**Kick-off: collaborative palletizing cell**

We need a palletizing cell: a six-axis collaborative arm with a vacuum gripper, on a stand between two pallet places. Our customers are small packing firms whose staff stack strapped cartons by hand and who have no room for a fence. As their integrator, we expect to sell 60 cells a year.

What it must do:
- Carry 20 kg, gripper included, at a reach of 1700 mm from shoulder axis to tool face.
- Stack upright cartons of 690 x 295 x 310 mm and up to 15 kg, five a minute.
- Serve Euro pallets (1200 x 800 x 144 mm) on both sides, stacked to 1800 mm above the floor.
- Slow or stop when someone comes near, and stop on touch before the force passes 150 N.
- Present a tool face to ISO 9409-1-50-4-M6, as customers own other tools.

Where it must live:
- Standing area with both pallets at most 3.6 x 1.8 m; mass without pallets or cartons at most 350 kg.
- Concrete floors, up to 15 mm out of level. They may be drilled.
- 230 V single phase, 2500 W continuous; shop air at 6 bar.
- Cardboard dust and splashes: the arm to IP54.
- Pallet trucks will knock the stand, and people will lean on the operator's panel: allow a 500 N push there.

Cost: €38,000 to build, arm included. A bought arm would take more than half of that, so the arm is ours too.

We are a machine builder with a small workshop. No single part may carry more than €5,000 of tooling, and two fitters with hand tools assemble each cell.

## Design

**How high the shoulder must stand**

I start with the stack. With a pallet in place beside the stand, the farthest carton centre lies about 1217 mm from the column's axis. The gripper hangs plumb. I allow 135 mm from tool face to cups and 121 mm from wrist axis to tool face, so the wrist works between 710 mm (first layer, carton top at 454) and 2056 mm (carton top at the stack's limit of 1800). The middle is 1383 mm. I put the shoulder at 1434: the arm's foot at 1090 plus 344 up to J2.

The reach splits into an upper arm of 845, a forearm of 734 and the wrist's 121, together 1700. Shoulder to wrist is then 1579 at most. The bottom far corner needs √(1217² + 724²) = 1416 and the top one 1367, so both are inside with room to lift clear.

Bolting the arm to the low deck would save the column, but the shoulder would sit at 514 and the top corner would need 1964. A lifting column also reaches everything, at the price of a seventh drive that this stack doesn't need. A fixed column it is: 200 x 200 x 6 box section, 900 long. Under 728 N m, my estimate of the full-reach moment, it tilts enough to move the tool by only 0.2 mm.

**Keeping a light cell upright**

The deck is 550 wide, so it fits between the pallets, and its feet stand 235 mm either side of the centre. Cell and payload weigh 324 kg, which resists tipping sideways with 324 × 9.81 × 0.235 = 747 N m. The arm at full reach uses 728 of that standing still, and a hard stop can put J2's peak of 1400 N m into the stand. Ballast loses: the 43 kg left under the mass limit adds 99 N m. So I anchor the cell. Six M12 resin anchors hold it, four through bent links beside the deck and two at the outer ends of the rear stops. The excess of 653 N m over a lever of 555 mm is 1.2 kN, shared by two anchors.

Floors are uneven, so the deck stands on four M16 levelling feet. The links rise with it by up to 18 mm and are clamped between two nuts on each anchor. The stops' ends are packed to suit.

**Six joints from three cartridges**

The 20 kg alone puts 20 × 9.81 × 1.7 = 334 N m on J2; with the arm's own weight I estimate 728. J3 comes to just under 280. The wrist sees little while the carton hangs plumb: 15 kg picked 100 mm off centre is 15 N m.

Strain wave gears give these ratios in one stage, without backlash and with a hollow middle. Planetary gears would need several stages and would be longer. Each motor has no frame of its own and sits in the cartridge:

- Large (J1, J2): 6 N m × 160 × 0.8 = 768 N m, peak 1400.
- Medium (J3): the motor could give 320, but the gear's steady limit is 280. Peak 480.
- Small (J4 to J6): 0.75 × 100 × 0.8 = 60 N m, peak 150.

Six individual sizes would fit the loads more closely, but the cost target favours sharing parts, housings and spares. J1 turns at 100°/s, or 2667 rpm at the motor, and J2 at 80°/s while holding the arm's weight. They share everything but the winding.

A crossed roller bearing carries each output. Every joint has a brake, two encoders and a torque sensor. Motor current would be a cheaper way to feel a touch, but gear friction blurs it. The sensor is a steel wheel with twelve spokes, gauged on four. In J1, 150 N at full reach is 255 N m, against an estimated 0.9 N m for one count.

**Links that can be made sixty times a year**

The arm's housings branch and curve. Die-casting tools break the €5,000 limit, and milling from solid wastes most of the block. I sand-cast eight links in A356 round one core each, with walls of 5 to 6 mm up to the elbow and 4 mm beyond, and 3 mm of stock where the seats for cartridges and sensors are milled. The straight part of the upper arm needs no pattern: it is 6063 tube, 130 x 6 and 530 long, bonded and screwed onto spigots. Even at 1400 N m it sees only 22 MPa where it is bored to 119 mm, just past the spigot; the diameter is there for stiffness.

The cartridges' round parts are turned, in aluminium where they stand still and in 42CrMo4 where they turn. Covers are printed in PA12, which needs no tool. The stand is S235 box section and laser-cut sheet, bent, welded and powder-coated. Box ends are sawn square wherever possible; only the panel's post has a mitre.

**Holding the carton, and feeding the gripper**

Sixteen bellows cups stand in a 4 x 4 grid, 326 x 242 over the cups, inside the carton's top. A strap has 50 mm between cups if it runs across the carton and 22 mm if it runs along it; where the customers' straps run is still to be asked. With 34 mm effective diameter and 0.6 bar of vacuum, each lifts 54 N, so all lift 870 N against 147 N of carton. Two ejectors feed eight cups each. If one circuit leaks, the other still pulls with 435 N. With two neighbouring rows to a circuit, that pull would lie off centre: the rows stand 33 and 99 mm from the middle, so the inner one would have to hold 147 × 99 / 66 = 221 N with four cups good for 216, and the carton could peel off and fall on someone. So one circuit has the two inner rows and the other the two outer ones. Each pulls evenly round the middle, where 435 N is three times the carton's weight. The outer rows' channel passes round the ends of the inner rows, and for that the plate, gasket and lid reach 21 mm farther on one side. Before release, 15 kg must be tried on each circuit alone, in hard stops too, as a swinging carton pulls hardest on one row. The valves are open without current, so a stop doesn't drop the load.

The channels are milled into an 8 mm plate and closed by a gasket and a 3 mm lid. That lid seals only near a screw, so it takes 84 M3 screws. That is slow work, but it keeps the gripper thin and light.

Wires run from board to board through tubes in the hollow shafts, with bores of 18, 13 and 10 mm. Two 10 mm air hoses can't pass those, so they run outside in three holders.

**People around it**

Three laser scanners watch the approaches, one on the deck and one at each stop's end. Each hood's cheeks are cut back to clear a 260° field. The front hood also carries the panel's post. A 500 N push at the panel's top edge bends the 50 x 50 x 3 post with 390 N m, about 50 MPa. The hood's neck, 33 mm deep in 8 mm sheet, is the weaker place.

**Putting it together**

The stand is welded and coated first, then levelled. The cabinet is hung on its two upper screws, and links, guides, stops and anchors follow. Each cartridge is built on the bench, screwed into its housing, and given its torque sensor and harness. The neighbouring link slips over the sensor's rim and takes 24 radial screws under a rubber band. For service, a cap held by four M3 screws opens each joint from J2 to J6, and a hatch in the column reaches J1's plugs.

**Check against the brief**

- Payload 20 kg at 1700 mm: the reach is met. With the load's centre at the tool face, J2 needs an estimated 728 of 768 N m, and J3 is just under its 280. Both margins are thin and rest on estimates, so the payload isn't shown yet: the moments must be worked out from the parts' weights and then tested, as must how long J2, J3 and the wrist can hold their rated torque before they get warm.
- Carton size and 15 kg: the size is met, upright. With the 3.3 kg gripper, 15 kg makes 18.3 of the 20 kg, so it is shown only once the payload is. A 17 kg carton turned on its side would ask 17 × 9.81 × 0.411 = 69 N m of J5, above its steady 60.
- Five cartons a minute: to be tested. A half turn of J1 takes 1.8 s plus ramps, out of 12 s.
- Both pallets, 1800 mm stack: met for reach; paths round a full stack are to be tried.
- Slowing near people, and 150 N on touch: to be tested. At 100°/s and full reach the tool moves at 3 m/s, so the scanners' fields and a safe speed must be worked out first.
- Tool face: met, with four M6 on a 50 mm circle, a 31.5 mm recess and a 63 mm boss.
- Standing area: met, 3.24 x 1.51 m of 3.6 x 1.8.
- Mass: met, an estimated 307 kg of 350.
- Floor out by 15 mm: met, 18 mm.
- 2500 W continuous: met. The 48 V breaker's 32 A and the 24 V supply's 10 A come to 1780 W, or about 2000 W from the mains at 90% efficiency. Peaks of up to a second go higher.
- 6 bar air: not shown. The regulator takes it, but whether the ejectors then reach 0.6 bar of vacuum has to be checked against their data.
- IP54: to be tested. Caps have O-rings; the turning seams have only felt. J1's board is open to the column, whose unsealed hatch and 12 mm floor hole must be closed.
- 500 N on the panel: to be tested. The post has ample margin, 50 MPa of S235's 235; the hood's neck and the panel's thin holder decide, and their stresses are still to be calculated.
- Truck knocks: to be tested, once the guides' and anchors' strength is calculated.
- €38,000: not costed. Shared cartridges, sand castings, stock sections and printed covers serve it; release needs a priced parts list.
- Tooling limit: not costed. Sand patterns and printing were chosen for it; a foundry has to price each pattern with its core box.
- Two fitters with hand tools: to be tested. The upper arm goes on with two cartridges already in it; its weight will tell whether two people can lift it to 1434 mm.

Some awkward points remain. The outside hoses don't allow two full turns of an axis, so safe position limits are set on site. The two large stators look alike and must not be swapped: with the fast winding, J2 gets less torque from the same current, and the arm could sink onto someone. So whenever the drives of J1 and J2 are enabled, they measure their winding's inductance before the brake opens, and refuse the wrong one. The fast winding takes 38 A where the other takes 30, so it has only (30 / 38)² = 62% of the other's inductance. Before release, this must be tried with the stators swapped. The links and stops have to come off again to drill the anchor holes, because a 14 mm drill doesn't pass their 13.5 mm holes.

design.py (build123d, millimetres) builds the pieces and their assembly, and ends with product, the parts list, where each made piece names the folder of its shop programs. Its other words: bodies: what moves as one, the first standing still; joins: how the copies of a body hold; joints: a tree, each at 0 in the pose drawn; couples: gears, screws, belts and cables; cables: drawn only; order: each copy with the way it comes from, and how far; show: about six seconds of the product at work; stands: false if it is held, hung or bolted down; mounted: what a wall, door or bench holds; yearly: how many are made in a year; spec: the ratings, loads, sizes and flows of such a product; drives: what moves each axis; tools: tool points with their payload; tolerances: datums, sizes and fits that matter, by piece. Part 1 of 5:

FILE: design.py
"""Palletizing cell: a six-axis collaborative arm (20 kg, 1700 mm) with a vacuum gripper, on a column between two pallet places."""

from collections import defaultdict
from dataclasses import dataclass
from functools import cache
from math import acos, atan2, cos, degrees, hypot, radians, sin, sqrt, tan
from types import SimpleNamespace as Sizes

from build123d import *


# ---------------------------------------------------------------- Axes
MOUNT_HEIGHT = 1090
SHOULDER_HEIGHT, UPPER_ARM, FOREARM, WRIST = 344, 845, 734, 121
POSE = {"J1": 219, "J2": 57, "J3": 93, "J4": 0, "J5": 30, "J6": 39}
TRAVEL = {"J1": 360, "J2": 125, "J3": 160, "J4": 360, "J5": 360, "J6": 360}
SPEED = {"J1": 100, "J2": 80, "J3": 100, "J4": 180, "J5": 180, "J6": 180}
SEAM = {"J1": 127, "J2": 135, "J3": 125, "J4": 92, "J5": 85, "J6": 70}  # from the point where the axes cross
SEAM_GAP = 1
TUBE_OFFSET, WRIST_OFFSET = 235, 160  # sideways from the plane of J1 and J4

# ---------------------------------------------------------------- Fits and standard parts
LEAD_IN = 0.5
PILOT_PLAY, SPIGOT_PLAY, GLUE_PLAY, SLIP_PLAY, SEAT_TIGHT, HUB_TIGHT = 0.06, 0.12, 0.1, 0.02, 0.012, 0.04
PITCH = {3: 0.5, 4: 0.7, 5: 0.8, 6: 1, 8: 1.25, 10: 1.5, 12: 1.75, 16: 2, 24: 3}
CLEARANCE = {3: 3.4, 4: 4.5, 5: 5.5, 6: 6.6, 8: 9, 10: 11, 12: 13.5, 16: 17.5}
BOARD_HOLE, SPACER_FLATS = {3: 3.2, 4: 4.3}, {3: 5.5, 4: 8}
CAP_HEAD = {3: (5.5, 2.5), 4: (7, 3), 5: (8.5, 4), 6: (10, 5), 8: (13, 6), 10: (16, 8), 12: (18, 10)}  # ISO 4762: head, key
BUTTON_HEAD = {3: (5.7, 2), 4: (7.6, 2.5), 5: (9.5, 3), 6: (10.5, 4), 8: (14, 5)}  # ISO 7380: head, key
SUNK_HEAD, SUNK_BELOW = 2.24, 0.3  # ISO 10642: head to shank, and how far it lies under the face
WASHER = {6: (6.4, 12, 1.6), 12: (13, 24, 2.5)}  # ISO 7089: bore, diameter, thickness
DOWEL = Sizes(seam=4, flange=3, long=10)  # each link and each cartridge goes on in one position only


# ---------------------------------------------------------------- Joint cartridges
@dataclass(eq=False)
class Cartridge:
    """One size of joint. z runs toward the output and is 0 at the housing's seam. A circle is (diameter, count, screw); torques are in N m."""

    name: str
    seam: float
    body: float
    flange: float
    flange_circle: tuple
    roller: Sizes
    gear: Sizes
    motor: Sizes
    ball: Sizes
    brake: Sizes
    sensor: Sizes
    tube: Sizes
    tube_ball: Sizes
    spring: Sizes
    o_rings: Sizes
    leads: Sizes
    board: Sizes
    hub: float
    tight: float  # interference of wave generator and brake disc on the rotor shaft, H7/s6
    peak: float

    def __post_init__(self):
        self.rated = min(round(self.motor.torque * self.gear.ratio * GEAR_EFFICIENCY), self.gear.steady)
        screw = self.flange_circle[2]
        self.z_flange = -screw - 1
        self.z_seat = self.z_flange - screw - 2
        self.z_lip = self.z_seat - 2 * screw - 8
        self.z_roller = -ROLLER_RECESS - self.roller.width
        self.z_boss = self.z_roller - self.hub
        self.z_gear = self.z_boss - self.gear.length
        self.z_spline = self.z_gear + self.gear.width
        self.z_floor = self.z_gear - 2 * self.ball.width - WAVE_WASHER.gap
        self.z_stator = self.z_floor - 1
        self.z_shield = self.z_stator - self.motor.length - 4
        self.z_brake = self.z_shield - SHIELD.thick
        self.z_ring = self.z_brake - self.brake.width - 1
        self.z_carrier = self.z_ring - ENCODER.thick - ENCODER.gap - CARRIER.thick
        self.z_tube = self.z_carrier - ENCODER.gap - ENCODER.thick
        self.z_board = self.z_carrier - SHORT_POST
        self.post = self.z_brake - self.z_carrier - CARRIER.thick
        self.carrier_seat = self.tube_ball.d + GLUE_PLAY / 2
        self.ring = self.ball.bore + 2 * ENCODER.wide
        self.socket = self.sensor.high - SEAM_GAP
        self.z_radial = SEAM_GAP + self.socket / 2
        self.z_torque = self.sensor.web + TORQUE_BOARD.post


ROLLER_RECESS, SEAL_WIDTH, SPLINE_PILOT, GEAR_RELIEF = 1, 4, 2.5, 1.5
BOARD_THICK, SHORT_POST, BAND_THICK, SLIDING_RING, END_TURNS = 1.6, 10, 1.5, 1.3, 4
GEAR_EFFICIENCY = 0.8
SHIM = 0.15  # diamond-coated, on both faces of the main bearing's inner ring: bare steel would slip under the peak torque
BAND_GRIP = 0.6
WAVE_WASHER = Sizes(gap=2, free=2.8, wide=2.5, slit=6)  # drawn free; the slit is in degrees
SHIELD = Sizes(thick=7, spigot=3, screw=4, shim=0.2, nip=0.03, slot=5, lining=1)  # a shim, chosen to suit, lifts the rotor's rear bearing proud by the nip, and the brake's flange clamps it
ENCODER = Sizes(thick=5, gap=3, air=0.5, wide=8, head=(15, 14), head_screws=(4.5, 7), screw=3, set_screw=6, set_angle=-15)
CARRIER = Sizes(thick=4, arm=14, plug_way=(15, 8))
HEAT_BLOCK = Sizes(long=26, wide=40, thick=8, screws=24, pad=2.4, groove=6, groove_deep=2)
# A board is seen from the rear. Its leads end at these places: the harness beside the motor (side) and through the shaft, with the 48 V pair at a pitch from minus to plus, and plugs so high.
POWER_BOARD = Sizes(name="Large drive board", d=124, flat=54, posts=112, first_post=0, screw=4, slot=10, passing=59.5,
                    side=Sizes(at=(-9, 31), pitch=7.2, high=26), shaft=Sizes(at=(32, 0), pitch=7.2, high=26), wrist=Sizes(at=(32, 22), pitch=5, high=18),
                    side_bus=[(17, 47), (9, 47)], shaft_bus=[(-24, -29.5), (-24, -18.5)], torque=(14, -18), keys=(-8, 19), motor=(-45, 0), motor_pitch=6.6, thermistor=(13, -47),
                    brake=(24, -27), encoders=[(45, -17), (4, 42)])
WRIST_BOARD = Sizes(name="Small drive board", d=88, flat=38, posts=78, first_post=0, screw=3, passing=46.4,
                    side=Sizes(at=(-9, 16.5), pitch=-5, high=0), wrist=Sizes(at=(21, 0), pitch=5, high=18),
                    side_bus=[(13, 34), (6, 34)], shaft_bus=[(-28, -7), (-28, 4)], torque=(19, -13), keys=(24, 13), motor=(0, -23), motor_pitch=3.5, thermistor=(18, -30),
                    brake=(21, -15), encoders=[(27, 16), (3, 27)])
TOOL_BOARD = Sizes(name="Tool board", d=64, posts=54, first_post=90, screw=3, bus=[(-4, 10), (-1, 10), (4, 10)], sockets=[(27, 0), (-27, 0)], light=(0, -24))
TORQUE_BOARD = Sizes(name="Torque board", d=52, posts=29, first_post=105, screw=3, post=5, gauge_plugs=24, out=(12, 12))  # seen from the output; it stands on the sensor's hub
# The harness is loose, fine-stranded FEP cores without a sheath: a 48 V pair of 6 or 2.5 mm2, LOGIC of 0.5 mm2, SAFE with the CAN pair, the torque board's four, and thin leads.
HARNESS = Sizes(heavy=4.5, light=3, logic=1.5, bus=2.4, torque=1.6, thin=1, gauge=0.6)
GROMMET = Sizes(hole=15, grip=0.3, lip=17, bead=1.2, collar=0.5, neck=13, tie=2.5, tie_thick=1)  # slit; in the middle of drive board and torque board
LINER_PLAY = 0.1
# What passes a joint: the bore of its grommets, and the lanes there of plus, minus, LOGIC and bus
ARM_BUNDLE = Sizes(grommet="Arm grommet", bore=9.5, core=HARNESS.heavy, lanes=[(0, 2.3), (0, -2.3), (-3.5, -1.1), (-3.3, 0.9)], torque=(3.2, -0.9), light=[(3, 0.7), (3.9, 1.3)])
WRIST_BUNDLE = Sizes(grommet="Wrist grommet", bore=7, core=HARNESS.light, lanes=[(0.3, 1.6), (0.3, -1.5), (-2, -1.7), (-2.1, 0.3)], torque=(2.3, 0))
TOOL_BUNDLE = Sizes(grommet="Tool grommet", bore=5, lanes=[(0, -1.5), (-1.4, -0.7), (-0.4, 1.1)], torque=(1.5, -0.3))  # LOGIC, its 0 V and bus
LARGE = Cartridge(
    "Large", seam=208, body=175, flange=199, flange_circle=(187, 12, 6), hub=12, tight=0.06, peak=1400, board=POWER_BOARD,
    roller=Sizes(bore=80, d=165, width=22, race=124, inner=(97, 10, 5), outer=(148, 10, 5)),
    gear=Sizes(d=170, pitch=127, length=58, width=22, wall=1, boss=80, boss_thick=9, bore=40, circle=(150, 12, 8), boss_circle=(60, 8, 12), ratio=160, steady=1090),
    motor=Sizes(case=174, d=130, bore=86, length=44, torque=6), ball=Sizes(bore=40, d=52, width=7, seal=50), brake=Sizes(d=100, width=19),
    sensor=Sizes(d=186, high=19, rim=10, hub=130, well=110, web=9, spoke=4, screw=6), tube=Sizes(d=24, bore=18, liner=1.5, way=32, seal=32), tube_ball=Sizes(bore=20, d=27, width=4),
    spring=Sizes(thick=0.7, waves=4), o_rings=Sizes(cord=1.5, deep=1.1, gear=132, roller=136), leads=Sizes(sleeve="Large lead sleeve", at=56.5, hole=13, core=HARNESS.heavy))
MEDIUM = Cartridge(
    "Medium", seam=164, body=128, flange=151, flange_circle=(140, 8, 5), hub=10, tight=0.05, peak=480, board=POWER_BOARD,
    roller=Sizes(bore=55, d=120, width=15, race=85, inner=(65, 8, 5), outer=(105, 8, 5)),
    gear=Sizes(d=110, pitch=81, length=38, width=14, wall=0.8, boss=52, boss_thick=7, bore=26, circle=(100, 12, 5), boss_circle=(40, 8, 8), ratio=160, steady=280),
    motor=Sizes(case=122, d=85, bore=52, length=36, torque=2.5), ball=Sizes(bore=25, d=37, width=7, seal=35), brake=Sizes(d=80, width=19),
    sensor=Sizes(d=144, high=17, rim=9, hub=94, well=77, web=8, spoke=3, screw=5), tube=Sizes(d=17, bore=13, liner=0.5, way=18, seal=25), tube_ball=Sizes(bore=15, d=21, width=4),
    spring=Sizes(thick=0.65, waves=3), o_rings=Sizes(cord=1.5, deep=1.1, gear=86, roller=94), leads=Sizes(sleeve="Lead sleeve", at=35.5, hole=10, core=HARNESS.light))
SMALL = Cartridge(
    "Small", seam=124, body=100, flange=113, flange_circle=(107, 16, 3), hub=11, tight=0.04, peak=150, board=WRIST_BOARD,
    roller=Sizes(bore=35, d=95, width=15, race=66, inner=(45, 8, 4), outer=(83, 8, 4)),
    gear=Sizes(d=85, pitch=63.5, length=31, width=10, wall=0.6, boss=40, boss_thick=6, bore=20, circle=(75, 12, 4), boss_circle=(30, 8, 6), ratio=100, steady=140),
    motor=Sizes(case=88, d=60, bore=36, length=23, torque=0.75), ball=Sizes(bore=20, d=32, width=7, seal=28), brake=Sizes(d=60, width=14),
    sensor=Sizes(d=106, high=15, rim=8, hub=64, well=54, web=8, spoke=2.5, screw=5), tube=Sizes(d=13, bore=10, liner=0.25, way=14, seal=20), tube_ball=Sizes(bore=12, d=18, width=4),
    spring=Sizes(thick=0.55, waves=3), o_rings=Sizes(cord=1, deep=0.75, gear=67, roller=74), leads=Sizes(sleeve="Lead sleeve", at=23, hole=10, core=2.2))
SPOKES = Sizes(count=12, corner=3.5, gauged=4, gauge=(3, 6))
SENSOR_EYE = Sizes(d=20, thick=6)
# A seam's radial screws pull 8 kN (M6) or 5.7 kN (M5) each, and 2 kN of that closes the play. Friction then holds 2000, 950 and 700 N m of torque, and half as much of bending before the faces help.
SEAM_SCREWS = 24

# ---------------------------------------------------------------- Links; a profile is a list of (diameter, z) from the seam
WALL, WRIST_WALL = 5, 4  # up to the elbow, and beyond it
STOCK, PRINT = 3, 40  # machining stock and core prints of the castings
BASE = Sizes(high=SHOULDER_HEIGHT - SEAM["J1"], foot=248, flare=85, sole=14, bore=184, circle=(222, 4, 12), dowel=8, dowel_deep=12, dowel_slot=10,
             pocket_back=98, pocket_wide=42, pocket_high=68, socket_high=40, socket=24, spot_face=(44, 20))
SHOULDER = Sizes(rows=[(-100, 0, 208, 0), (-50, 0, 211, 0), (0, 0, 212, 3), (52, 0, 200, 12), (82, 2, 174, 19), (98, 4, 150, 22)],  # z, y, diameter, tilt
                 branch=[(208, 0), (208, -22), (200, -75), (180, -135)])
LOWER = Sizes(barrel=[(208, 0), (212, -70), (211, -140), (196, -205)], reach=190, seam=150, neck=[(20, 196, 160), (105, 170, 148), (190, 134, 134)])  # z, across x, across y
UPPER = Sizes(barrel=[(164, 0), (168, -70), (165, -140), (150, -200)], reach=125, seam=97, neck=[(0, 146, 136), (62, 139, 133), (125, 132, 132)])
ELBOW = Sizes(barrel=[(124, 0), (144, -50), (148, -100), (134, -145), (114, -170)], branch=[(164, 0), (164, -20), (146, -68), (122, -124)])
PITCH_HOUSING = Sizes(barrel=[(124, 0), (130, -50), (129, -100), (122, -140)], reach=94, neck=[(0, 116, 112), (47, 112, 109), (94, 102, 102)])
ROLL_HOUSING = Sizes(barrel=[(124, 0), (127, -50), (126, -100), (122, -136)], branch=[(124, 0), (124, -17), (118, -48), (108, -84)])
UPPER_TUBE = Sizes(d=130, wall=6, seat=119, spigot=60, spigot_bore=102, band=36, screws=8, screw=6)  # wall, spigots and screws
SEAM_LINE = 0.8  # depth of the grooves round necks, forearm and keypad
CRANK = Sizes(start=130, angle=32, radius=470, straight=80, middle=94, end=86, spigot=82, depth=22, bore=64, screws=6, screw=5)  # spigot and screws
CAP = Sizes(wall=2.5, lip=11, flange=3, screw=3, screws=4, inset=4.5, notch=6.4, cord=2, groove=1.6, groove_wide=2.7, seal_inset=9)
LOWER_CAP = Sizes(name="Lower arm cap", d=LOWER.barrel[-1][0], high=62, flat=40, full=0.75, lean=10)
UPPER_CAP = Sizes(name="Upper arm cap", d=UPPER.barrel[-1][0], high=48, flat=20, full=0.7, lean=16)
ELBOW_CAP = Sizes(name="Elbow cap", d=ELBOW.barrel[-1][0], high=18, flat=20, full=0.8, lean=17)
PITCH_CAP = Sizes(name="Wrist cap", d=PITCH_HOUSING.barrel[-1][0], high=44, flat=16, full=0.8, lean=8)
ROLL_CAP = Sizes(name="Button cap", d=ROLL_HOUSING.barrel[-1][0], high=27, flat=52, full=1, lean=2)
LIGHT_CAP = Sizes(name="Shoulder light ring", d=SHOULDER.rows[-1][2], high=14, flat=112, full=0.8, lean=9)
SHOULDER_LID = Sizes(d=106, thick=3, ledge=4, crown=4)
KEYPAD = Sizes(d=48, thick=2, key=10, keys=6, lead=8, lead_x=14, seam=58)
# Tool flange to ISO 9409-1-50-4-M6
TOOL = Sizes(high=WRIST - SEAM["J6"], boss=63, recess=31.5, recess_deep=6, circle=(50, 4, 6), dowel=6, neck=90, light=98, light_from=24, light_to=44, socket=8, notch=13, z_socket=32, z_floor=36.5)
LED_STRIP = Sizes(d=94.3, thick=1, wide=4, z_from=29, z_to=42.8)
HOSE = Sizes(d=10, pitch=13, rise=14, wide=26, on_tube=(265, 665), tie=5, tie_thick=1.2, saddle=3)

# ---------------------------------------------------------------- Gripper; z runs down from the tool flange
ADAPTER = Sizes(d=90, high=33, bore=64, hole=20, floor=8, screws=(70, 34), screw=6)  # bore and screws
COVER = Sizes(long=376, wide=280, high=62, corner=22, edge=10, wall=2, screws=(72, 224), hose_at=(-125, -150), lead_at=(100, -100))
SUCTION = Sizes(thick=8, lid=3, gasket=2, washer=1.6, spine=90, row=30, long=310, joint=122, bypass=161, cups=(4, 4), pitch=(94, 66), channel=10, deep=3, port=8,
                lid_screws=8, lid_pitch=40, port_screws=24, window=(50, 36))
CUP = Sizes(d=44, thread=8, reach=135, high=22, stem=12)
EJECTOR = Sizes(long=80, wide=30, high=34, screws=68)
CARTON, PALLET = (690, 295, 310), (800, 1200, 144)
STACKED = [(-255, -150, 90), (105, -150, 90), (-45, 370, 0)]  # cartons on the pallet: x, y, angle

# ---------------------------------------------------------------- Stand
RAIL = Sizes(wide=80, high=60, wall=6, end=5, cross=(-480, -200, 165), end_holes=(-110, 110, 160, -160))  # walls and cross members
DECK = Sizes(wide=550, front=-890, back=210, top=170, thick=10, holes=[(0, -630, 200), (0, -345, 160), (0, 0, 12)], bolts=[(x, y) for y in RAIL.cross for x in (150, -150)])
FOOT = Sizes(d=100, high=22, thread=16, long=232, y=(-850, 160), sleeve=22, sleeve_wall=2.5)
ANCHOR = Sizes(d=12, high=50, x=320, in_seat=35)  # on its feet alone the cell would tip in a stop at full reach
COLUMN = Sizes(side=200, wall=6, plate=250, plate_thick=20, hole=140, gusset=(135, 170), gusset_thick=10)
HATCH = Sizes(z=970, hole=(120, 140), corner=20, cover=(170, 190), thick=3, screws=(146, 166))  # a hand hole to the base joint's plugs
GUIDE = Sizes(face=420, front=-840, back=345, high=150, wide=60, thick=4, links=(-770, 90), hole=(390, -795, 9))
LINK = Sizes(wide=90, thick=6, pitch=30, low=12)
STOP = Sizes(face=295, end=1425, wide=50, windows=(495, 1300), window=(44, 38), plate=8, corner=3, lead=16)
END_FOOT = Sizes(thick=8, finger=(50, 150), finger_hole=(16, 45), wall=3, seat=(1522, 462), side=140, web=130, gusset=110, screws=[(1440, 360), (1440, 410)])
HOOD = Sizes(wide=130, deep=120, high=146, thick=8, sole=8, at=(-20, -828), holes=(32, 104), sole_holes=(90, 60))
SCANNER = Sizes(wide=102, foot=42, eye=56, head=28, lift=12, y=-28, corner=8, field=260)
POST = Sizes(side=50, wall=3, at=(-36, -854), high=1009)
PENDANT = Sizes(wide=258, high=212, corner=26, back=24, front=16, wall=3, lean=30, rise=-8, lead_x=-88, screen=(218, 138), screen_y=-18, stop_at=(94, 79), screws=(236, 120))
PENDANT_BUTTONS = {"Reset button": 30, "Key switch": -50, "Release button": -88}  # x on the upper edge
HOLDER = Sizes(thick=3, lip=34, high=150, back=205, ledge=140, play=1)
CABINET = Sizes(wide=500, high=500, bottom=455, back=-106, front=-383, thick=1.5, lip=35, glands=range(-200, 201, 50), gland_y=-290, arm_gland=(160, -200),
                wall_screws=[(-285, 520), (-260, 500), (-225, 500), (-210, 525)])
DOOR = Sizes(face=-400, deep=11, pivot=(242, -393), hinges=(545, 865), locks=[(-205, 850), (-205, 560)], lamps=[(-160, 793), (160, 793)], vent=(-110, 550), hole=22.5, seal=20, seal_wide=12, seal_size=(460, 466), seal_x=-5)
CAM = Sizes(long=30, wide=14, thick=8, reach=23, square=8, land=4, ramp=6.5, hub=6)
VENT = Sizes(side=108, cut=92, at=(-224, 853))
HANGER = Sizes(wide=300, neck=190, thick=6, column_screws=(140, 570), screws=(260, 400), keyhole=12)
PANEL = Sizes(side=410, thick=4, gap=8, studs=(370, 370), stud=8, rails=(830, 620), rail_long=400)
REGULATOR = Sizes(at=(40, 560), screws=60, body=44, axis=28, thread=13.16, pitch=1.337, fitting=30)
PLUG_GRIP = 54
DOOR_CLIP = Sizes(at=(130, 700), foot=20, thick=1.5, bore=8, long=8, rise=6, loop=575)  # loop: the lowest point of the door's leads
EARTH = Sizes(wall=(-320, 700), door=(190, 690), column=(60, 370), stud=6, high=16)


# ================================================================ Features
HOLE_TABLE = []  # every drilled hole, in the coordinates of its piece
DOWN, UP = (Align.CENTER, Align.CENTER, Align.MAX), (Align.CENTER, Align.CENTER, Align.MIN)
FLIP = Rot(180, 0, 0)


def on_circle(circle, z=0, start=None):
    """Places on a bolt circle, looking along +z; the first lies half a pitch off +x."""
    d, count = circle[:2]
    first = 180 / count if start is None else start
    return [Rot(0, 0, first + k * 360 / count) * Pos(d / 2, 0, z) for k in range(count)]


def around(d, count, z, start=None):
    """Places on a cylinder, looking outward."""
    return [place * Rot(0, 90, 0) for place in on_circle((d, count), z, start)]


def grid(pitch, z=0, count=(2, 2)):
    return [Pos((i - (count[0] - 1) / 2) * pitch[0], (j - (count[1] - 1) / 2) * pitch[1], z) for i in range(count[0]) for j in range(count[1])]


def flipped(places):
    return [place * FLIP for place in places]


def within(frame, places, lift=0):
    return [frame * place * Pos(0, 0, lift) for place in places]


def pocket(places, d, depth, above=1):
    with Locations(*within(Pos(), places, above)):
        Cylinder(d / 2, depth + above, align=DOWN, mode=Mode.SUBTRACT)


def drilled(places, d, depth, through=True, reamed=False, sunk=0):
    if sunk:
        cutter = turned([(0, 1), (sunk + 2, 1), (d, (d - sunk) / 2), (d, -depth - 1), (0, -depth - 1)])
        add([cutter.moved(place) for place in places], mode=Mode.SUBTRACT)
    else:
        pocket(places, d, depth + through)
    HOLE_TABLE.append(Sizes(places=places, d=d, depth=depth, through=through, reamed=reamed, sunk=sunk, tap=0))


def countersunk(places, screw, depth):
    drilled(places, CLEARANCE[screw], depth, sunk=SUNK_HEAD * screw + 2 * SUNK_BELOW)


def tapped(places, d, depth, through=False, pitch=None, above=1):
    pitch = pitch or PITCH[d]
    drill_depth = depth if through else depth + 3 * pitch
    pocket(places, d, depth + through, above)
    if not through:
        pocket(places, d - pitch, drill_depth)
    HOLE_TABLE.append(Sizes(places=places, d=d - pitch, depth=drill_depth, through=through, reamed=False, sunk=0, tap=d, pitch=pitch, thread=depth))


def broken(profile, size=LEAD_IN):
    """A closed profile of (diameter, z) with its square outside corners chamfered."""
    points = [Vector(d / 2, z) for d, z in profile]
    sense = sum(a.cross(b).Z for a, b in zip(points, points[1:] + points[:1]))
    result = []
    for before, corner, after in zip(points[-1:] + points[:-1], points, points[1:] + points[:1]):
        a, b = corner - before, after - corner
        if corner.X > 0 and a.cross(b).Z * sense > 0 and abs(a.normalized().dot(b.normalized())) < 0.01:
            c = min(size, round(0.4 * a.length, 1), round(0.4 * b.length, 1))
            result += [corner - a.normalized() * c, corner + b.normalized() * c]
        else:
            result.append(corner)
    return [(round(2 * p.X, 3), round(p.Y, 3)) for p in result]


def polygon(points, plane=Plane.XY, corner=0):
    if sum(a[0] * b[1] - a[1] * b[0] for a, b in zip(points, points[1:] + points[:1])) < 0:
        points = points[::-1]
    with BuildSketch(plane) as sketch:
        Polygon(*points, align=None)
        if corner:
            fillet(sketch.vertices(), corner)
    return sketch.sketch


def rectangle(long, wide, corner, plane=Plane.XY):
    with BuildSketch(plane) as sketch:
        RectangleRounded(long, wide, corner)
    return sketch.sketch


def half_section(profile):
    return polygon([(d / 2, z) for d, z in profile], Plane.XZ)


def turned(profile):
    with BuildPart() as body:
        revolve(half_section(profile), Axis.Z)
    return body.part


def sleeve(bore, d, z0, z1):
    return [(bore, z0), (d, z0), (d, z1), (bore, z1)]


def seal_groove(d):
    revolve(half_section(sleeve(d - CAP.groove_wide, d + CAP.groove_wide, -1, CAP.groove)), Axis.Z, mode=Mode.SUBTRACT)


def ring_section(bore, d, z0, z1, edge=0.3):
    return half_section(broken(sleeve(bore, d, z0, z1), edge))


def bent_section(points, thick, plane=Plane.XY):
    """Sheet with square bends: its outer face follows the points, anticlockwise; the inside radius is 1.5 thicknesses."""
    outer = [Vector(*p) for p in points]
    left = [Vector(0, 0, 1).cross((b - a).normalized()) * thick for a, b in zip(outer, outer[1:])]
    inner = [p + a + b for p, a, b in zip(outer, [Vector()] + left, left + [Vector()])]
    with BuildSketch(plane) as sketch:
        Polygon(*outer, *inner[::-1], align=None)
        for corners, radius in ((outer[1:-1], 2.5 * thick), (inner[1:-1], 1.5 * thick)):
            fillet([v for v in sketch.vertices() if any((Vector(v) - p).length < 0.01 for p in corners)], radius)
    return sketch.sketch


def box_section(wide, high, wall, plane=Plane.XY):
    with BuildSketch(plane) as sketch:
        RectangleRounded(wide, high, 2 * wall)
        RectangleRounded(wide - 2 * wall, high - 2 * wall, wall, mode=Mode.SUBTRACT)
    return sketch.sketch


def hexagon(across_flats, z):
    with BuildSketch(Plane.XY.offset(z)) as sketch:
        RegularPolygon(across_flats / 2, 6, major_radius=False)
    return sketch.sketch


def lofted(sections):
    """A smooth body through (place, across x, across y) ellipses."""
    with BuildPart() as body:
        for place, a, b in sections:
            with BuildSketch(Plane(place)):
                Circle(a / 2) if a == b else Ellipse(a / 2, b / 2)
        loft()
    return body.part


# ================================================================ Cast links
# A port is a machined mouth of a casting: its place has z = 0 on the face and +z pointing out.
TO_PLUS_Y, TO_MINUS_Y = Rot(-90, 0, 0), Rot(90, 0, 0)


def seat_port(place, size):
    """Takes a cartridge's flange and pilot."""
    recess = size.flange + 1
    return Sizes(kind="seat", place=place, size=size, d=size.seam, outside=[], bores=[(recess, size.z_seat), (size.body, size.z_lip - STOCK - 1)],
                 core=[(recess - 2 * STOCK, size.z_seat + STOCK), (size.body - 2 * STOCK, size.z_seat + STOCK), (size.body - 2 * STOCK, size.z_lip)])


def socket_port(place, size):
    """Slips over a torque sensor's rim and sits on its face; a step outside takes the seam band."""
    mouth, ledge = size.sensor.d - 2 * STOCK, size.sensor.d - 2 * size.sensor.rim
    return Sizes(kind="socket", place=place, size=size, d=size.seam, outside=[(size.seam - 2 * BAND_THICK, -size.socket)], bores=[(size.sensor.d, -size.socket)],
                 core=[(mouth, STOCK - size.socket), (ledge, STOCK - size.socket), (ledge, -size.socket - 6)])


def cap_port(place, cap):
    return Sizes(kind="cap", place=place, cap=cap, d=cap.d, outside=[], bores=[], core=[(cap.d - 2 * CAP.lip, -11)])


def spigot_port(place):
    """Is bonded into the upper tube with epoxy, in a jig that holds J2 parallel to J3: the peak torque shears the bond with about 2 MPa."""
    return Sizes(kind="spigot", place=place, d=UPPER_TUBE.seat + 2 * STOCK, outside=[(UPPER_TUBE.seat - SPIGOT_PLAY, -UPPER_TUBE.spigot)], bores=[],
                 core=[(UPPER_TUBE.spigot_bore, -UPPER_TUBE.spigot - 4)], screws=UPPER_TUBE.screws, screw=UPPER_TUBE.screw, z_screws=UPPER_TUBE.band / 2 - UPPER_TUBE.spigot)


def cap_screws(cap, z=0):
    return on_circle((cap.d - 2 * CAP.inset, CAP.screws), z)


def radial_screws(size, d):
    return around(d, SEAM_SCREWS, size.z_radial)


def seam_dowel(size, z):
    return Pos((size.sensor.d - size.sensor.rim) / 2, 0, z)


def flange_dowel(size, z):
    return Pos(size.flange_circle[0] / 2, 0, z)


def dowel_hole(place, d):
    drilled([place], d, DOWEL.long / 2 + 0.5, through=False, reamed=True)


def lead_in(place, d):
    add(turned([(0, LEAD_IN), (d + 4 * LEAD_IN, LEAD_IN), (d, -LEAD_IN), (0, -LEAD_IN)]).moved(place), mode=Mode.SUBTRACT)


def machine_port(port):
    for d, z in port.bores:
        add(turned([(0, 1), (d, 1), (d, z), (0, z)]).moved(port.place), mode=Mode.SUBTRACT)
    for d, z in port.outside:
        add(turned([(d - 4 * LEAD_IN, LEAD_IN), (port.d + 12, LEAD_IN), (port.d + 12, z), (d, z), (d, -LEAD_IN)]).moved(port.place), mode=Mode.SUBTRACT)
    for d, z in port.bores[:1]:
        lead_in(port.place, d)
    if port.kind == "seat":
        circle = port.size.flange_circle
        tapped(within(port.place, on_circle(circle, port.size.z_seat)), circle[2], 2 * circle[2] + 2)
        dowel_hole(port.place * flange_dowel(port.size, port.size.z_seat), DOWEL.flange)
    elif port.kind == "socket":
        size, (d, z) = port.size, port.outside[0]
        countersunk(within(port.place, around(d, SEAM_SCREWS, z / 2)), size.sensor.screw, (d - size.sensor.d) / 2)
        dowel_hole(port.place * seam_dowel(size, z), DOWEL.seam)
    elif port.kind == "collar":
        countersunk(within(port.place, around(port.outside[0][0], CRANK.screws, -CRANK.depth / 2)), CRANK.screw, (port.outside[0][0] - CRANK.spigot) / 2)
    elif port.kind == "spigot":
        d, z = port.outside[0]
        tapped(within(port.place, around(d, port.screws, port.z_screws)), port.screw, (d - port.core[0][0]) / 2, through=True)
    else:
        tapped(within(port.place, cap_screws(port.cap)), CAP.screw, 7)


def barrel(profile, wall=0):
    """A body of revolution with a flowing side."""
    side = [(d / 2 - wall, z) for d, z in profile]
    with BuildPart() as body:
        with BuildSketch(Plane.XZ):
            with BuildLine():
                if side[0][0] == side[1][0]:
                    Line(*side[:2])
                    Spline(*side[1:], tangents=[(0, -1), Vector(side[-1]) - Vector(side[-2])])
                else:
                    Spline(*side)
                Polyline(side[-1], (0, side[-1][1]), (0, side[0][1]), side[0])
            make_face()
        revolve(axis=Axis.Z)
    return body.part


def neck(place, rows, wall=0):
    return lofted([(place * Pos(0, 0, z), a - 2 * wall, b - 2 * wall) for z, a, b in rows])


def blended(first, second, radius):
    """Two bodies as one, with a fillet where they meet."""
    with BuildPart() as body:
        add(first)
        add(second)
        if radius:
            on_both = lambda edge: all(shape.shell().distance_to(edge @ 0.5) < 0.01 for shape in (first, second))
            fillet(body.edges().filter_by(on_both), radius)
    return body.part


def cored(room, ports):
    """The sand core: the room inside, narrowed to a lip at each port and run out through it as a print."""
    with BuildPart() as core:
        add(room)
        for port in ports:
            (lip, z), wide = port.core[-1], port.d + 8
            add(turned([(0, 1), (wide, 1), (wide, z - (wide - lip) / 2), (lip - 2, z + 1), (0, z + 1)]).moved(port.place), mode=Mode.SUBTRACT)
        for port in ports:
            (mouth, _), (lip, z) = port.core[0], port.core[-1]
            add(turned([(0, PRINT), (mouth, PRINT), *port.core[:-1], (lip, z - 2), (0, z - 2)]).moved(port.place))
    return core.part


def machined(casting):
    with BuildPart() as housing:
        add(casting.skin)
        add(casting.core, mode=Mode.SUBTRACT)
        for port in casting.ports:
            machine_port(port)
    return housing.part


@cache
def base_casting():
    top, sole, flare = LARGE.seam / 2, -BASE.high, BASE.flare - BASE.high
    with BuildPart() as skin:
        with BuildSketch(Plane.XZ):
            with BuildLine():
                Polyline((BASE.foot / 2, sole + BASE.sole), (BASE.foot / 2, sole), (0, sole), (0, 0), (top, 0), (top, flare))
                TangentArc((top, flare), (BASE.foot / 2, sole + BASE.sole), tangent=(0, -1))
            make_face()
        revolve(axis=Axis.Z)
    ports = [seat_port(Pos(), LARGE), Sizes(kind="sole", place=Pos(0, 0, sole) * FLIP, d=BASE.foot, outside=[], bores=[], core=[(BASE.bore, -BASE.pocket_high - 4)])]
    inside = LARGE.seam - 2 * WALL
    return Sizes(skin=skin.part, ports=ports, core=cored(turned([(0, 0), (inside, 0), (inside, sole), (0, sole)]), ports))


def screw_pocket(plane):
    """The arch over each of the base's screws."""
    half, tip = BASE.pocket_wide / 2, 9
    return polygon([(-half, BASE.sole), (half, BASE.sole), (tip, BASE.pocket_high), (-tip, BASE.pocket_high)], plane, 6.5)


POCKET_PLANES = [Plane(Rot(0, 0, 90 * k) * Pos(0, -BASE.pocket_back, -BASE.high) * TO_MINUS_Y) for k in range(4)]
BASE_SOCKET = Rot(0, 0, 225) * Pos(LARGE.seam / 2 + 1, 0, BASE.socket_high - BASE.high) * Rot(0, 90, 0)
BASE_DOWELS = on_circle((BASE.circle[0], 2), -BASE.high, 135)


def dowel_slot(plane):
    """One dowel locates the base; the other only clocks it, in a slot that points at the first."""
    with BuildSketch(plane) as slot:
        SlotOverall(BASE.dowel_slot, BASE.dowel + PILOT_PLAY)
    return slot.sketch


def make_base():
    casting = base_casting()
    with BuildPart() as base:
        add(casting.skin)
        add(casting.core, mode=Mode.SUBTRACT)
        machine_port(casting.ports[0])
        for plane in POCKET_PLANES:
            extrude(screw_pocket(plane), 30, mode=Mode.SUBTRACT)
        drilled(flipped(on_circle(BASE.circle, -BASE.high, 0)), CLEARANCE[BASE.circle[2]], BASE.sole)
        drilled(flipped(BASE_DOWELS[:1]), BASE.dowel, BASE.dowel_deep, through=False, reamed=True)
        extrude(dowel_slot(Plane(BASE_DOWELS[1])), BASE.dowel_deep, mode=Mode.SUBTRACT)
        drilled([BASE_SOCKET * Pos(0, 0, BASE.spot_face[1])], *BASE.spot_face, through=False)  # takes a 28 mm socket wrench, 40 across
        tapped([BASE_SOCKET], BASE.socket, 14, through=True, pitch=1.5)
    return base.part


SHOULDER_ROWS = [(Pos(0, y, z) * Rot(-tilt, 0, 0) * Rot(0, 0, 90), d) for z, y, d, tilt in SHOULDER.rows]
SHOULDER_TOP = SHOULDER_ROWS[-1][0]


@cache
def shoulder_casting():
    foot, side = Pos(0, 0, SEAM_GAP - SEAM["J1"]), Pos(0, SEAM_GAP - SEAM["J2"], 0) * TO_MINUS_Y
    dome = lambda wall: lofted([(place, d - 2 * wall, d - 2 * wall) for place, d in [(foot * Rot(0, 0, 90), LARGE.seam), *SHOULDER_ROWS]])
    ports = [socket_port(foot * FLIP, LARGE), socket_port(side, LARGE), cap_port(SHOULDER_TOP, LIGHT_CAP)]
    return Sizes(skin=blended(dome(0), barrel(SHOULDER.branch).moved(side), 0), ports=ports,
                 core=cored(blended(dome(WALL + 1), barrel(SHOULDER.branch, WALL + 1).moved(side), 0), ports))


def make_shoulder():
    return machined(shoulder_casting())


def rear_of(seat, link):
    return seat * Pos(0, 0, link.barrel[-1][1]) * FLIP


def neck_seam(body, z):
    """A V-groove round a neck."""
    outline = section(body, Plane.XY.offset(z)).wire()
    with BuildPart() as groove:
        with BuildSketch(Plane(outline @ 0, x_dir=(0, 0, 1), z_dir=outline % 0)):
            RegularPolygon(SEAM_LINE, 4)
        sweep(path=outline, is_frenet=True)
    return groove.part


def round_seam(d):
    """The same round a cylinder."""
    span = 2 * SEAM_LINE
    return turned([(d - span, 0), (d + span, span), (d + span, -span)])


def tube_end_casting(link, size, cap, seam):
    """A joint's barrel with a neck that ends in a spigot for the upper tube."""
    seat, root = Pos(0, -seam, 0) * TO_PLUS_Y, Pos(0, -TUBE_OFFSET, 0)
    spigot = spigot_port(root * Pos(0, 0, link.reach + UPPER_TUBE.spigot))
    ports = [seat_port(seat, size), cap_port(rear_of(seat, link), cap), spigot]
    end, face = link.neck[-1][1], -UPPER_TUBE.spigot
    with BuildPart() as skin:
        add(blended(barrel(link.barrel).moved(seat * Rot(0, 0, 90)), neck(root, link.neck), 12))
        add(turned([(0, 0), (spigot.d, 0), (spigot.d, face + 12), (end, face), (0, face)]).moved(spigot.place))
        add(neck_seam(neck(root, link.neck), link.seam), mode=Mode.SUBTRACT)
    return Sizes(skin=skin.part, ports=ports, core=cored(blended(barrel(link.barrel, WALL).moved(seat * Rot(0, 0, 90)), neck(root, link.neck, WALL + 1), 0), ports))


@cache
def lower_housing_casting():
    return tube_end_casting(LOWER, LARGE, LOWER_CAP, SEAM["J2"])


@cache
def upper_housing_casting():
    return tube_end_casting(UPPER, MEDIUM, UPPER_CAP, SEAM["J3"])


def make_lower_housing():
    return machined(lower_housing_casting())


def make_upper_housing():
    return machined(upper_housing_casting())


TUBE_ENDS = (LOWER.reach, UPPER_ARM - UPPER.reach)
TUBE_MOUTHS = [Pos(0, 0, TUBE_ENDS[0]) * FLIP, Pos(0, 0, TUBE_ENDS[1])]
TUBE_SCREWS = [place for mouth in TUBE_MOUTHS for place in within(mouth, around(UPPER_TUBE.d, UPPER_TUBE.screws, -UPPER_TUBE.band / 2))]
TUBE_BAND = sleeve(UPPER_TUBE.d - BAND_GRIP, UPPER_TUBE.d + 2 * BAND_THICK, -UPPER_TUBE.band, 0)


def make_upper_tube():
    with BuildPart() as tube:
        with BuildSketch(Plane.XY.offset(TUBE_ENDS[0])):
            Circle(UPPER_TUBE.d / 2)
            Circle(UPPER_TUBE.d / 2 - UPPER_TUBE.wall, mode=Mode.SUBTRACT)
        extrude(amount=TUBE_ENDS[1] - TUBE_ENDS[0])
        pocket(TUBE_MOUTHS, UPPER_TUBE.seat, UPPER_TUBE.spigot + 1)
        for mouth in TUBE_MOUTHS:
            lead_in(mouth, UPPER_TUBE.seat)
        countersunk(TUBE_SCREWS, UPPER_TUBE.screw, (UPPER_TUBE.d - UPPER_TUBE.seat) / 2)
    return tube.part


def make_tube_band():
    return turned(TUBE_BAND)


def tee_casting(link, cap, seam, carrier, side_seam, thick):
    """A small joint's barrel along z, carried from the side by the joint before it."""
    seat, side = Pos(0, 0, seam), Pos(0, SEAM_GAP - side_seam, 0) * TO_MINUS_Y
    ports = [seat_port(seat, SMALL), cap_port(rear_of(seat, link), cap), socket_port(side, carrier)]
    body = lambda wall, radius: blended(barrel(link.barrel, wall).moved(seat * Rot(0, 0, 90)), barrel(link.branch, wall).moved(side), radius)
    return Sizes(skin=body(0, 4), ports=ports, core=cored(body(thick, 0), ports))


@cache
def elbow_casting():
    return tee_casting(ELBOW, ELBOW_CAP, SEAM["J4"], MEDIUM, SEAM["J3"], WALL)


@cache
def roll_housing_casting():
    return tee_casting(ROLL_HOUSING, ROLL_CAP, SEAM["J6"], SMALL, SEAM["J5"], WRIST_WALL)


def make_elbow():
    return machined(elbow_casting())


def make_roll_housing():
    return machined(roll_housing_casting())


def curved(place, radius, angle):
    """The place reached along an arc that turns toward -y (or +y, if radius and angle are negative)."""
    return place * Pos(0, -radius, 0) * Rot(angle, 0, 0) * Pos(0, radius, 0)


FOREARM_ROOT = Pos(0, 0, SEAM["J4"] + SEAM_GAP)
FOREARM_END = Pos(0, -WRIST_OFFSET, FOREARM - PITCH_HOUSING.reach)
CRANK_IN = curved(Pos(0, 0, CRANK.start), CRANK.radius, CRANK.angle)
CRANK_OUT = CRANK_IN * Pos(0, 0, CRANK.straight)
RETURN_RADIUS = (WRIST_OFFSET - CRANK.straight * sin(radians(CRANK.angle))) / (1 - cos(radians(CRANK.angle))) - CRANK.radius
FIRST_BEND = [curved(Pos(0, 0, CRANK.start), CRANK.radius, CRANK.angle * k / 5) for k in range(6)]
SECOND_BEND = [curved(CRANK_OUT, -RETURN_RADIUS, -CRANK.angle * k / 4) for k in range(5)]


def forearm_body(wall):
    taper = lambda places, a, b: [(p, *[a + (b - a) * k / (len(places) - 1) - 2 * wall] * 2) for k, p in enumerate(places)]
    with BuildPart() as body:
        with Locations(FOREARM_ROOT):
            Cylinder(SMALL.seam / 2 - wall, CRANK.start - FOREARM_ROOT.position.Z, align=UP)
        add(lofted(taper(FIRST_BEND, SMALL.seam, CRANK.middle)))
        with Locations(CRANK_IN):
            Cylinder(CRANK.middle / 2 - wall, CRANK.straight, align=UP)
        add(lofted(taper(SECOND_BEND, CRANK.middle, CRANK.end)))
        with Locations(SECOND_BEND[-1]):
            Cylinder(CRANK.end / 2 - wall, FOREARM_END.position.Z + CRANK.depth - SECOND_BEND[-1].position.Z, align=UP)
    return body.part


@cache
def forearm_casting():
    spigot = Sizes(kind="spigot", place=FOREARM_END * Pos(0, 0, CRANK.depth), d=CRANK.end, outside=[(CRANK.spigot - SPIGOT_PLAY, -CRANK.depth)], bores=[],
                   core=[(CRANK.bore, -CRANK.depth - 4)], screws=CRANK.screws, screw=CRANK.screw, z_screws=-CRANK.depth / 2)
    ports = [socket_port(FOREARM_ROOT * FLIP, SMALL), spigot]
    with BuildPart() as skin:
        add(forearm_body(0))
        for place, d, inward in ((FIRST_BEND[0], SMALL.seam, -2), (CRANK_IN, CRANK.middle, 2), (CRANK_OUT, CRANK.middle, -2)):
            add(round_seam(d).moved(place * Pos(0, 0, inward)), mode=Mode.SUBTRACT)
    return Sizes(skin=skin.part, ports=ports, core=cored(forearm_body(WRIST_WALL), ports))


def make_forearm():
    return machined(forearm_casting())


COLLAR = PITCH_HOUSING.neck[-1][1] - 4


@cache
def pitch_housing_casting():
    link, seat, root = PITCH_HOUSING, Pos(0, -SEAM["J5"], 0) * TO_PLUS_Y, Pos(0, -WRIST_OFFSET, 0)
    collar = Sizes(kind="collar", place=root * Pos(0, 0, link.reach), d=link.neck[-1][1], outside=[(COLLAR, 2 - CRANK.depth)], bores=[(CRANK.spigot, -CRANK.depth - 1)],
                   core=[(CRANK.spigot - 2 * STOCK, -CRANK.depth - 5)])
    ports = [seat_port(seat, SMALL), cap_port(rear_of(seat, link), PITCH_CAP), collar]
    body = lambda wall, radius: blended(barrel(link.barrel, wall).moved(seat * Rot(0, 0, 90)), neck(root, link.neck, wall), radius)
    return Sizes(skin=body(0, 5), ports=ports, core=cored(body(WRIST_WALL, 0), ports))


def make_pitch_housing():
    return machined(pitch_housing_casting())


# ================================================================ Caps, bands and tool flange
def dome_section(cap, wall=0):
    radius, high = cap.d / 2 - wall, cap.high - wall
    with BuildSketch(Plane.XZ) as sketch:
        with BuildLine():
            Bezier((radius, 0), (radius - cap.lean, high), (cap.flat / 2, high), weights=[1, cap.full, 1])
            Polyline((cap.flat / 2, high), (0, high), (0, 0), (radius, 0))
        make_face()
    return sketch.sketch


def screw_notches(cap):
    """The seats of the screws' heads are open to the rim."""
    with BuildSketch(Plane.XY.offset(CAP.wall)) as notches:
        with Locations(*[place * Pos(CAP.inset / 2, 0) for place in cap_screws(cap)]):
            SlotCenterToCenter(CAP.inset, CAP.notch)
    return notches.sketch


def seal_and_screws(cap):
    seal_groove(cap.d - 2 * CAP.seal_inset)
    extrude(screw_notches(cap), cap.high, mode=Mode.SUBTRACT)
    pocket(cap_screws(cap, cap.high), CLEARANCE[CAP.screw], cap.high + 1)


def make_cap(cap):
    with BuildPart() as room:
        revolve(dome_section(cap, CAP.wall), Axis.Z)
        mouth = cap.d - 2 * CAP.lip - 1
        revolve(half_section([(mouth, -1), (cap.d, -1), (cap.d, CAP.flange + 3), (mouth, CAP.flange)]), Axis.Z, mode=Mode.SUBTRACT)
        pocket(cap_screws(cap, cap.high), 11, cap.high - 1)
    with BuildPart() as shell:
        revolve(dome_section(cap), Axis.Z)
        add(room.part, mode=Mode.SUBTRACT)
        seal_and_screws(cap)
    return shell.part


def make_button_cap():
    with BuildPart() as cap:
        add(make_cap(ROLL_CAP))
        pocket([Pos(KEYPAD.lead_x, 0, ROLL_CAP.high)], KEYPAD.lead, 5)
        revolve(half_section(sleeve(KEYPAD.seam - 1, KEYPAD.seam + 1, ROLL_CAP.high - SEAM_LINE, ROLL_CAP.high + 1)), Axis.Z, mode=Mode.SUBTRACT)
    return cap.part


def make_shoulder_light_ring():
    window, high = SHOULDER_LID.d - 2 * SHOULDER_LID.ledge, LIGHT_CAP.high
    with BuildPart() as ring:
        revolve(dome_section(LIGHT_CAP), Axis.Z)
        revolve(half_section([(0, -1), (LIGHT_CAP.d - 2 * CAP.lip, -1), (window, high - SHOULDER_LID.thick - CAP.wall), (window, high), (0, high)]), Axis.Z, mode=Mode.SUBTRACT)
        pocket([Pos(0, 0, high)], SHOULDER_LID.d + 0.4, SHOULDER_LID.thick)
        seal_and_screws(LIGHT_CAP)
    return ring.part


def make_shoulder_lid():
    radius, thick = SHOULDER_LID.d / 2, SHOULDER_LID.thick
    with BuildPart() as lid:
        with BuildSketch(Plane.XZ):
            with BuildLine():
                Polyline((0, thick + SHOULDER_LID.crown), (0, 0), (radius, 0), (radius, thick))
                TangentArc((0, thick + SHOULDER_LID.crown), (radius, thick), tangent=(1, 0))
            make_face()
        revolve(axis=Axis.Z)
    return lid.part


def band_profile(size):
    return sleeve(size.seam - 2 * BAND_THICK - BAND_GRIP, size.seam, SEAM_GAP, size.sensor.high)


def make_seam_band(size):
    return turned(band_profile(size))


def make_sliding_ring(size):
    """Felt, squeezed by about a quarter in the seam."""
    with BuildPart() as ring:
        with BuildSketch():
            Circle(size.seam / 2)
            Circle(size.sensor.d / 2 + 0.2, mode=Mode.SUBTRACT)
        extrude(amount=SLIDING_RING)
    return ring.part


def tool_flange_profile():
    step, top = SMALL.seam - 2 * BAND_THICK, SMALL.sensor.high
    floor = TOOL.high - TOOL.recess_deep
    return broken([(0, TOOL.z_floor), (TOOL.neck - 12, TOOL.z_floor), (TOOL.neck - 12, top), (SMALL.sensor.d, top), (SMALL.sensor.d, SEAM_GAP), (step, SEAM_GAP), (step, top), (SMALL.seam, top),
                   (SMALL.seam, top + 3), (TOOL.light + 2, TOOL.light_from), (TOOL.neck, TOOL.light_from), (TOOL.neck, TOOL.light_to), (TOOL.boss - 0.02, TOOL.light_to),
                   (TOOL.boss - 0.02, TOOL.high), (TOOL.recess, TOOL.high), (TOOL.recess, floor), (0, floor)])


TOOL_SOCKETS = [Rot(0, 0, angle) * Pos(TOOL.neck / 2, 0, TOOL.z_socket) * Rot(0, 90, 0) for angle in (0, 180)]
TOOL_DOWEL = Pos(TOOL.circle[0] / 2, 0, 0)
ON_TOOL_BOARD = Pos(0, 0, TOOL.z_floor - SHORT_POST) * FLIP
TOOL_POSTS = within(ON_TOOL_BOARD, on_circle((TOOL_BOARD.posts, 3), -SHORT_POST, TOOL_BOARD.first_post))


def make_tool_flange():
    with BuildPart() as flange:
        revolve(half_section(tool_flange_profile()), Axis.Z)
        tapped(on_circle(TOOL.circle, TOOL.high), TOOL.circle[2], 9.5)
        drilled([Pos(0, 0, TOOL.high) * TOOL_DOWEL], TOOL.dowel, 7, through=False, reamed=True)
        step = SMALL.seam - 2 * BAND_THICK
        countersunk(radial_screws(SMALL, step), SMALL.sensor.screw, (step - SMALL.sensor.d) / 2)
        dowel_hole(seam_dowel(SMALL, SMALL.sensor.high) * FLIP, DOWEL.seam)
        tapped(TOOL_POSTS, TOOL_BOARD.screw, 9)
        tapped(TOOL_SOCKETS, TOOL.socket, 6, through=True, pitch=1)
        drilled(around(TOOL.neck, 1, TOOL.z_socket, 90), 3, 6)  # for the light's lead, under the bonded ring
    return flange.part

def make_flange_light_ring():
    """Its notches are open, so that it slides on after the sockets are tightened."""
    with BuildPart() as ring:
        revolve(ring_section(TOOL.neck + 0.3, TOOL.light, TOOL.light_from, TOOL.light_to, 1), Axis.Z)
        with BuildSketch(Plane.YZ):
            with Locations((0, TOOL.light_from)):
                SlotCenterToCenter(2 * (TOOL.z_socket - TOOL.light_from), TOOL.notch, rotation=90)
        extrude(amount=TOOL.light, both=True, mode=Mode.SUBTRACT)
        pocket([Pos(0, 0, LED_STRIP.z_to)], LED_STRIP.d, LED_STRIP.z_to - LED_STRIP.z_from, above=0)
        with Locations((0, 0, LED_STRIP.z_from)):
            Box(LED_STRIP.wide, LED_STRIP.d / 2 - 0.8, LED_STRIP.z_from, align=(Align.CENTER, Align.MIN, Align.MAX), mode=Mode.SUBTRACT)  # passes over the light's lead
    return ring.part


HOSE_TIES = [Pos(0, 0, side * (HOSE.wide - HOSE.tie - 2) / 2) for side in (-1, 1)]


def hose_eyes(d):
    return [Pos(-d / 2 - HOSE.rise, side * HOSE.pitch / 2, 0) for side in (-1, 1)]


def make_hose_holder(d):
    """A saddle for a link of that diameter, with two eyes."""
    with BuildPart() as holder:
        with BuildSketch():
            Circle(d / 2 + HOSE.saddle)
            with Locations((-d / 2, 0)):
                Rectangle(d / 2, 40, mode=Mode.INTERSECT)
        extrude(amount=HOSE.wide / 2, both=True)
        extrude(rectangle(HOSE.rise + 16, 2 * HOSE.pitch + 6, 7, Plane(Pos(-d / 2 - HOSE.rise / 2 - 1, 0))), HOSE.wide / 2 - HOSE.tie - 2, both=True)
        Cylinder(d / 2, HOSE.wide, mode=Mode.SUBTRACT)
        with Locations(*hose_eyes(d)):
            Cylinder(HOSE.d / 2 + 0.6, HOSE.wide, mode=Mode.SUBTRACT)
    return holder.part


def make_tie(d):
    """A cable tie round a link and the holder's saddle."""
    with BuildPart() as tie:
        for grow, mode in ((HOSE.tie_thick, Mode.ADD), (0, Mode.SUBTRACT)):
            with BuildSketch():
                Circle(d / 2 + HOSE.saddle + grow)
                with Locations((-d / 2, 0)):
                    Rectangle(d / 2, 40 + 2 * grow, mode=Mode.INTERSECT)
                Circle(d / 2 + grow)
            extrude(amount=HOSE.tie / 2, both=True, mode=mode)
    return tie.part


# ================================================================ Joint cartridges
def shield_screws(size, z):
    return on_circle((size.gear.circle[0], 3), z, 60)


def brake_screws(size, z):
    return on_circle((size.brake.d - 9, 3), z, 60)


def posts(size, z):
    return on_circle((size.board.posts, 3), z, 0)


def screw_length(grip, d, engaged=1.5):
    return min(length for length in (6, 8, 10, 12, 16, 20, 25, 30, 35, 40, 45, 50, 55, 60, 65, 70, 80) if length >= grip + engaged * d)


def spline_screw(size):
    """Length of the screws through motor housing and circular spline, and the z of their heads."""
    d = size.gear.circle[2]
    length = screw_length(size.gear.width + 4 * d, d)
    return length, size.z_spline + 1.75 * d - length


def o_ring_recess(size, bore, face, way):
    """From a face down to the throat: a step that holds an O-ring by its outside, between the grease and the screws."""
    wall, floor = bore + 2 * size.o_rings.cord, face + way * size.o_rings.deep
    return [(wall, face), (wall, floor), (bore - 1, floor)]


def gear_housing_profile(size):
    body, waist, end = size.body - PILOT_PLAY, size.z_roller - 16, size.z_spline - SPLINE_PILOT
    rear, front = o_ring_recess(size, size.o_rings.gear, size.z_spline, 1), o_ring_recess(size, size.o_rings.roller, size.z_roller, -1)
    (throat, _), (race, _) = rear[-1], front[-1]
    return broken([(size.roller.d, size.z_flange), (size.flange, size.z_flange), (size.flange, size.z_seat), (body, size.z_seat), (body, waist),
                   (size.motor.case, waist - 4), (size.motor.case, end), (size.gear.d, end), (size.gear.d, size.z_spline), *rear,
                   (throat, size.z_roller - 3), (race, size.z_roller - 3), *front[::-1], (size.roller.d, size.z_roller)])


def make_gear_housing(size):
    with BuildPart() as housing:
        revolve(half_section(gear_housing_profile(size)), Axis.Z)
        drilled(on_circle(size.flange_circle, size.z_flange), CLEARANCE[size.flange_circle[2]], size.z_flange - size.z_seat)
        drilled([flange_dowel(size, size.z_flange)], DOWEL.flange + 0.1, size.z_flange - size.z_seat)
        tapped(on_circle(size.roller.outer, size.z_roller), size.roller.outer[2], 12)
        tapped(flipped(on_circle(size.gear.circle, size.z_spline)), size.gear.circle[2], 2 * size.gear.circle[2] + 0.5)
    return housing.part


def motor_housing_profile(size):
    front, relief, throat = size.z_gear + SPLINE_PILOT, size.z_gear - GEAR_RELIEF, size.ball.bore + 6
    ledge, z_ledge = size.motor.d - 3, size.z_stator - END_TURNS
    seat, z_washer = size.ball.d + SLIP_PLAY, size.z_floor + size.ball.width + WAVE_WASHER.gap
    recess = o_ring_recess(size, size.o_rings.gear, size.z_gear, -1)
    return broken([(size.gear.d, front), (size.motor.case, front), (size.motor.case, size.z_shield), (size.motor.d, size.z_shield), (size.motor.d, z_ledge),
                   (ledge, z_ledge), (ledge, size.z_floor), (seat, size.z_floor), (seat, z_washer), (throat, z_washer),
                   (throat, relief - SEAL_WIDTH), (size.ball.seal, relief - SEAL_WIDTH), (size.ball.seal, relief), (recess[-1][0] - 2, relief),
                   *recess[::-1], (size.gear.d, size.z_gear)])


def make_motor_housing(size):
    screw, z_head = size.gear.circle[2], spline_screw(size)[1]
    with BuildPart() as housing:
        revolve(half_section(motor_housing_profile(size)), Axis.Z)
        drilled(flipped(on_circle(size.gear.circle, size.z_shield)), CAP_HEAD[screw][0] + 1, z_head - size.z_shield, through=False)
        drilled(on_circle(size.gear.circle, size.z_gear), CLEARANCE[screw], size.z_gear - z_head)
        tapped(flipped(shield_screws(size, size.z_shield)), SHIELD.screw, 11)
    return housing.part


def end_shield_profile(size):
    """Its bearing lies between a shoulder and the brake's flange, and takes the wave generator's thrust both ways."""
    front, spigot, seat = size.z_shield + SHIELD.spigot, size.motor.d - PILOT_PLAY, size.ball.d + SLIP_PLAY
    throat, floor = size.ball.d - 4, size.z_brake + size.ball.width + SHIELD.shim - SHIELD.nip
    return broken([(throat, front), (spigot, front), (spigot, size.z_shield), (size.motor.case, size.z_shield), (size.motor.case, size.z_brake),
                   (seat, size.z_brake), (seat, floor), (throat, floor)])


def lead_hole(size):
    """Where the motor's leads pass the end shield."""
    return Pos(0, size.leads.at, size.z_brake)


def lead_slot(size, wide):
    """From there out to the rim: the leads are laid in from the side, with their plug on."""
    with BuildSketch(Plane(lead_hole(size) * Pos(0, size.motor.case / 4))) as slot:
        SlotCenterToCenter(size.motor.case / 2, wide, rotation=90)
    return slot.sketch


def make_lead_sleeve(size):
    """Slit along one side, and drawn closed"""
    return make_ring(size.leads.hole - 2 * SHIELD.lining, size.leads.hole + GROMMET.grip, 0, SHIELD.thick + SHIELD.spigot)


def make_end_shield(size):
    thick = SHIELD.thick + SHIELD.spigot
    with BuildPart() as shield:
        revolve(half_section(end_shield_profile(size)), Axis.Z)
        drilled(flipped(on_circle(size.gear.circle, size.z_brake)), CAP_HEAD[size.gear.circle[2]][0] + 1, SHIELD.thick)
        drilled(flipped(shield_screws(size, size.z_brake)), CLEARANCE[SHIELD.screw], SHIELD.thick)
        drilled([lead_hole(size) * FLIP], size.leads.hole, thick)
        extrude(lead_slot(size, SHIELD.slot), thick, mode=Mode.SUBTRACT)
        tapped(flipped(brake_screws(size, size.z_brake)), 3, thick, through=True)
        tapped(flipped(posts(size, size.z_brake)), size.board.screw, thick, through=True)
    return shield.part
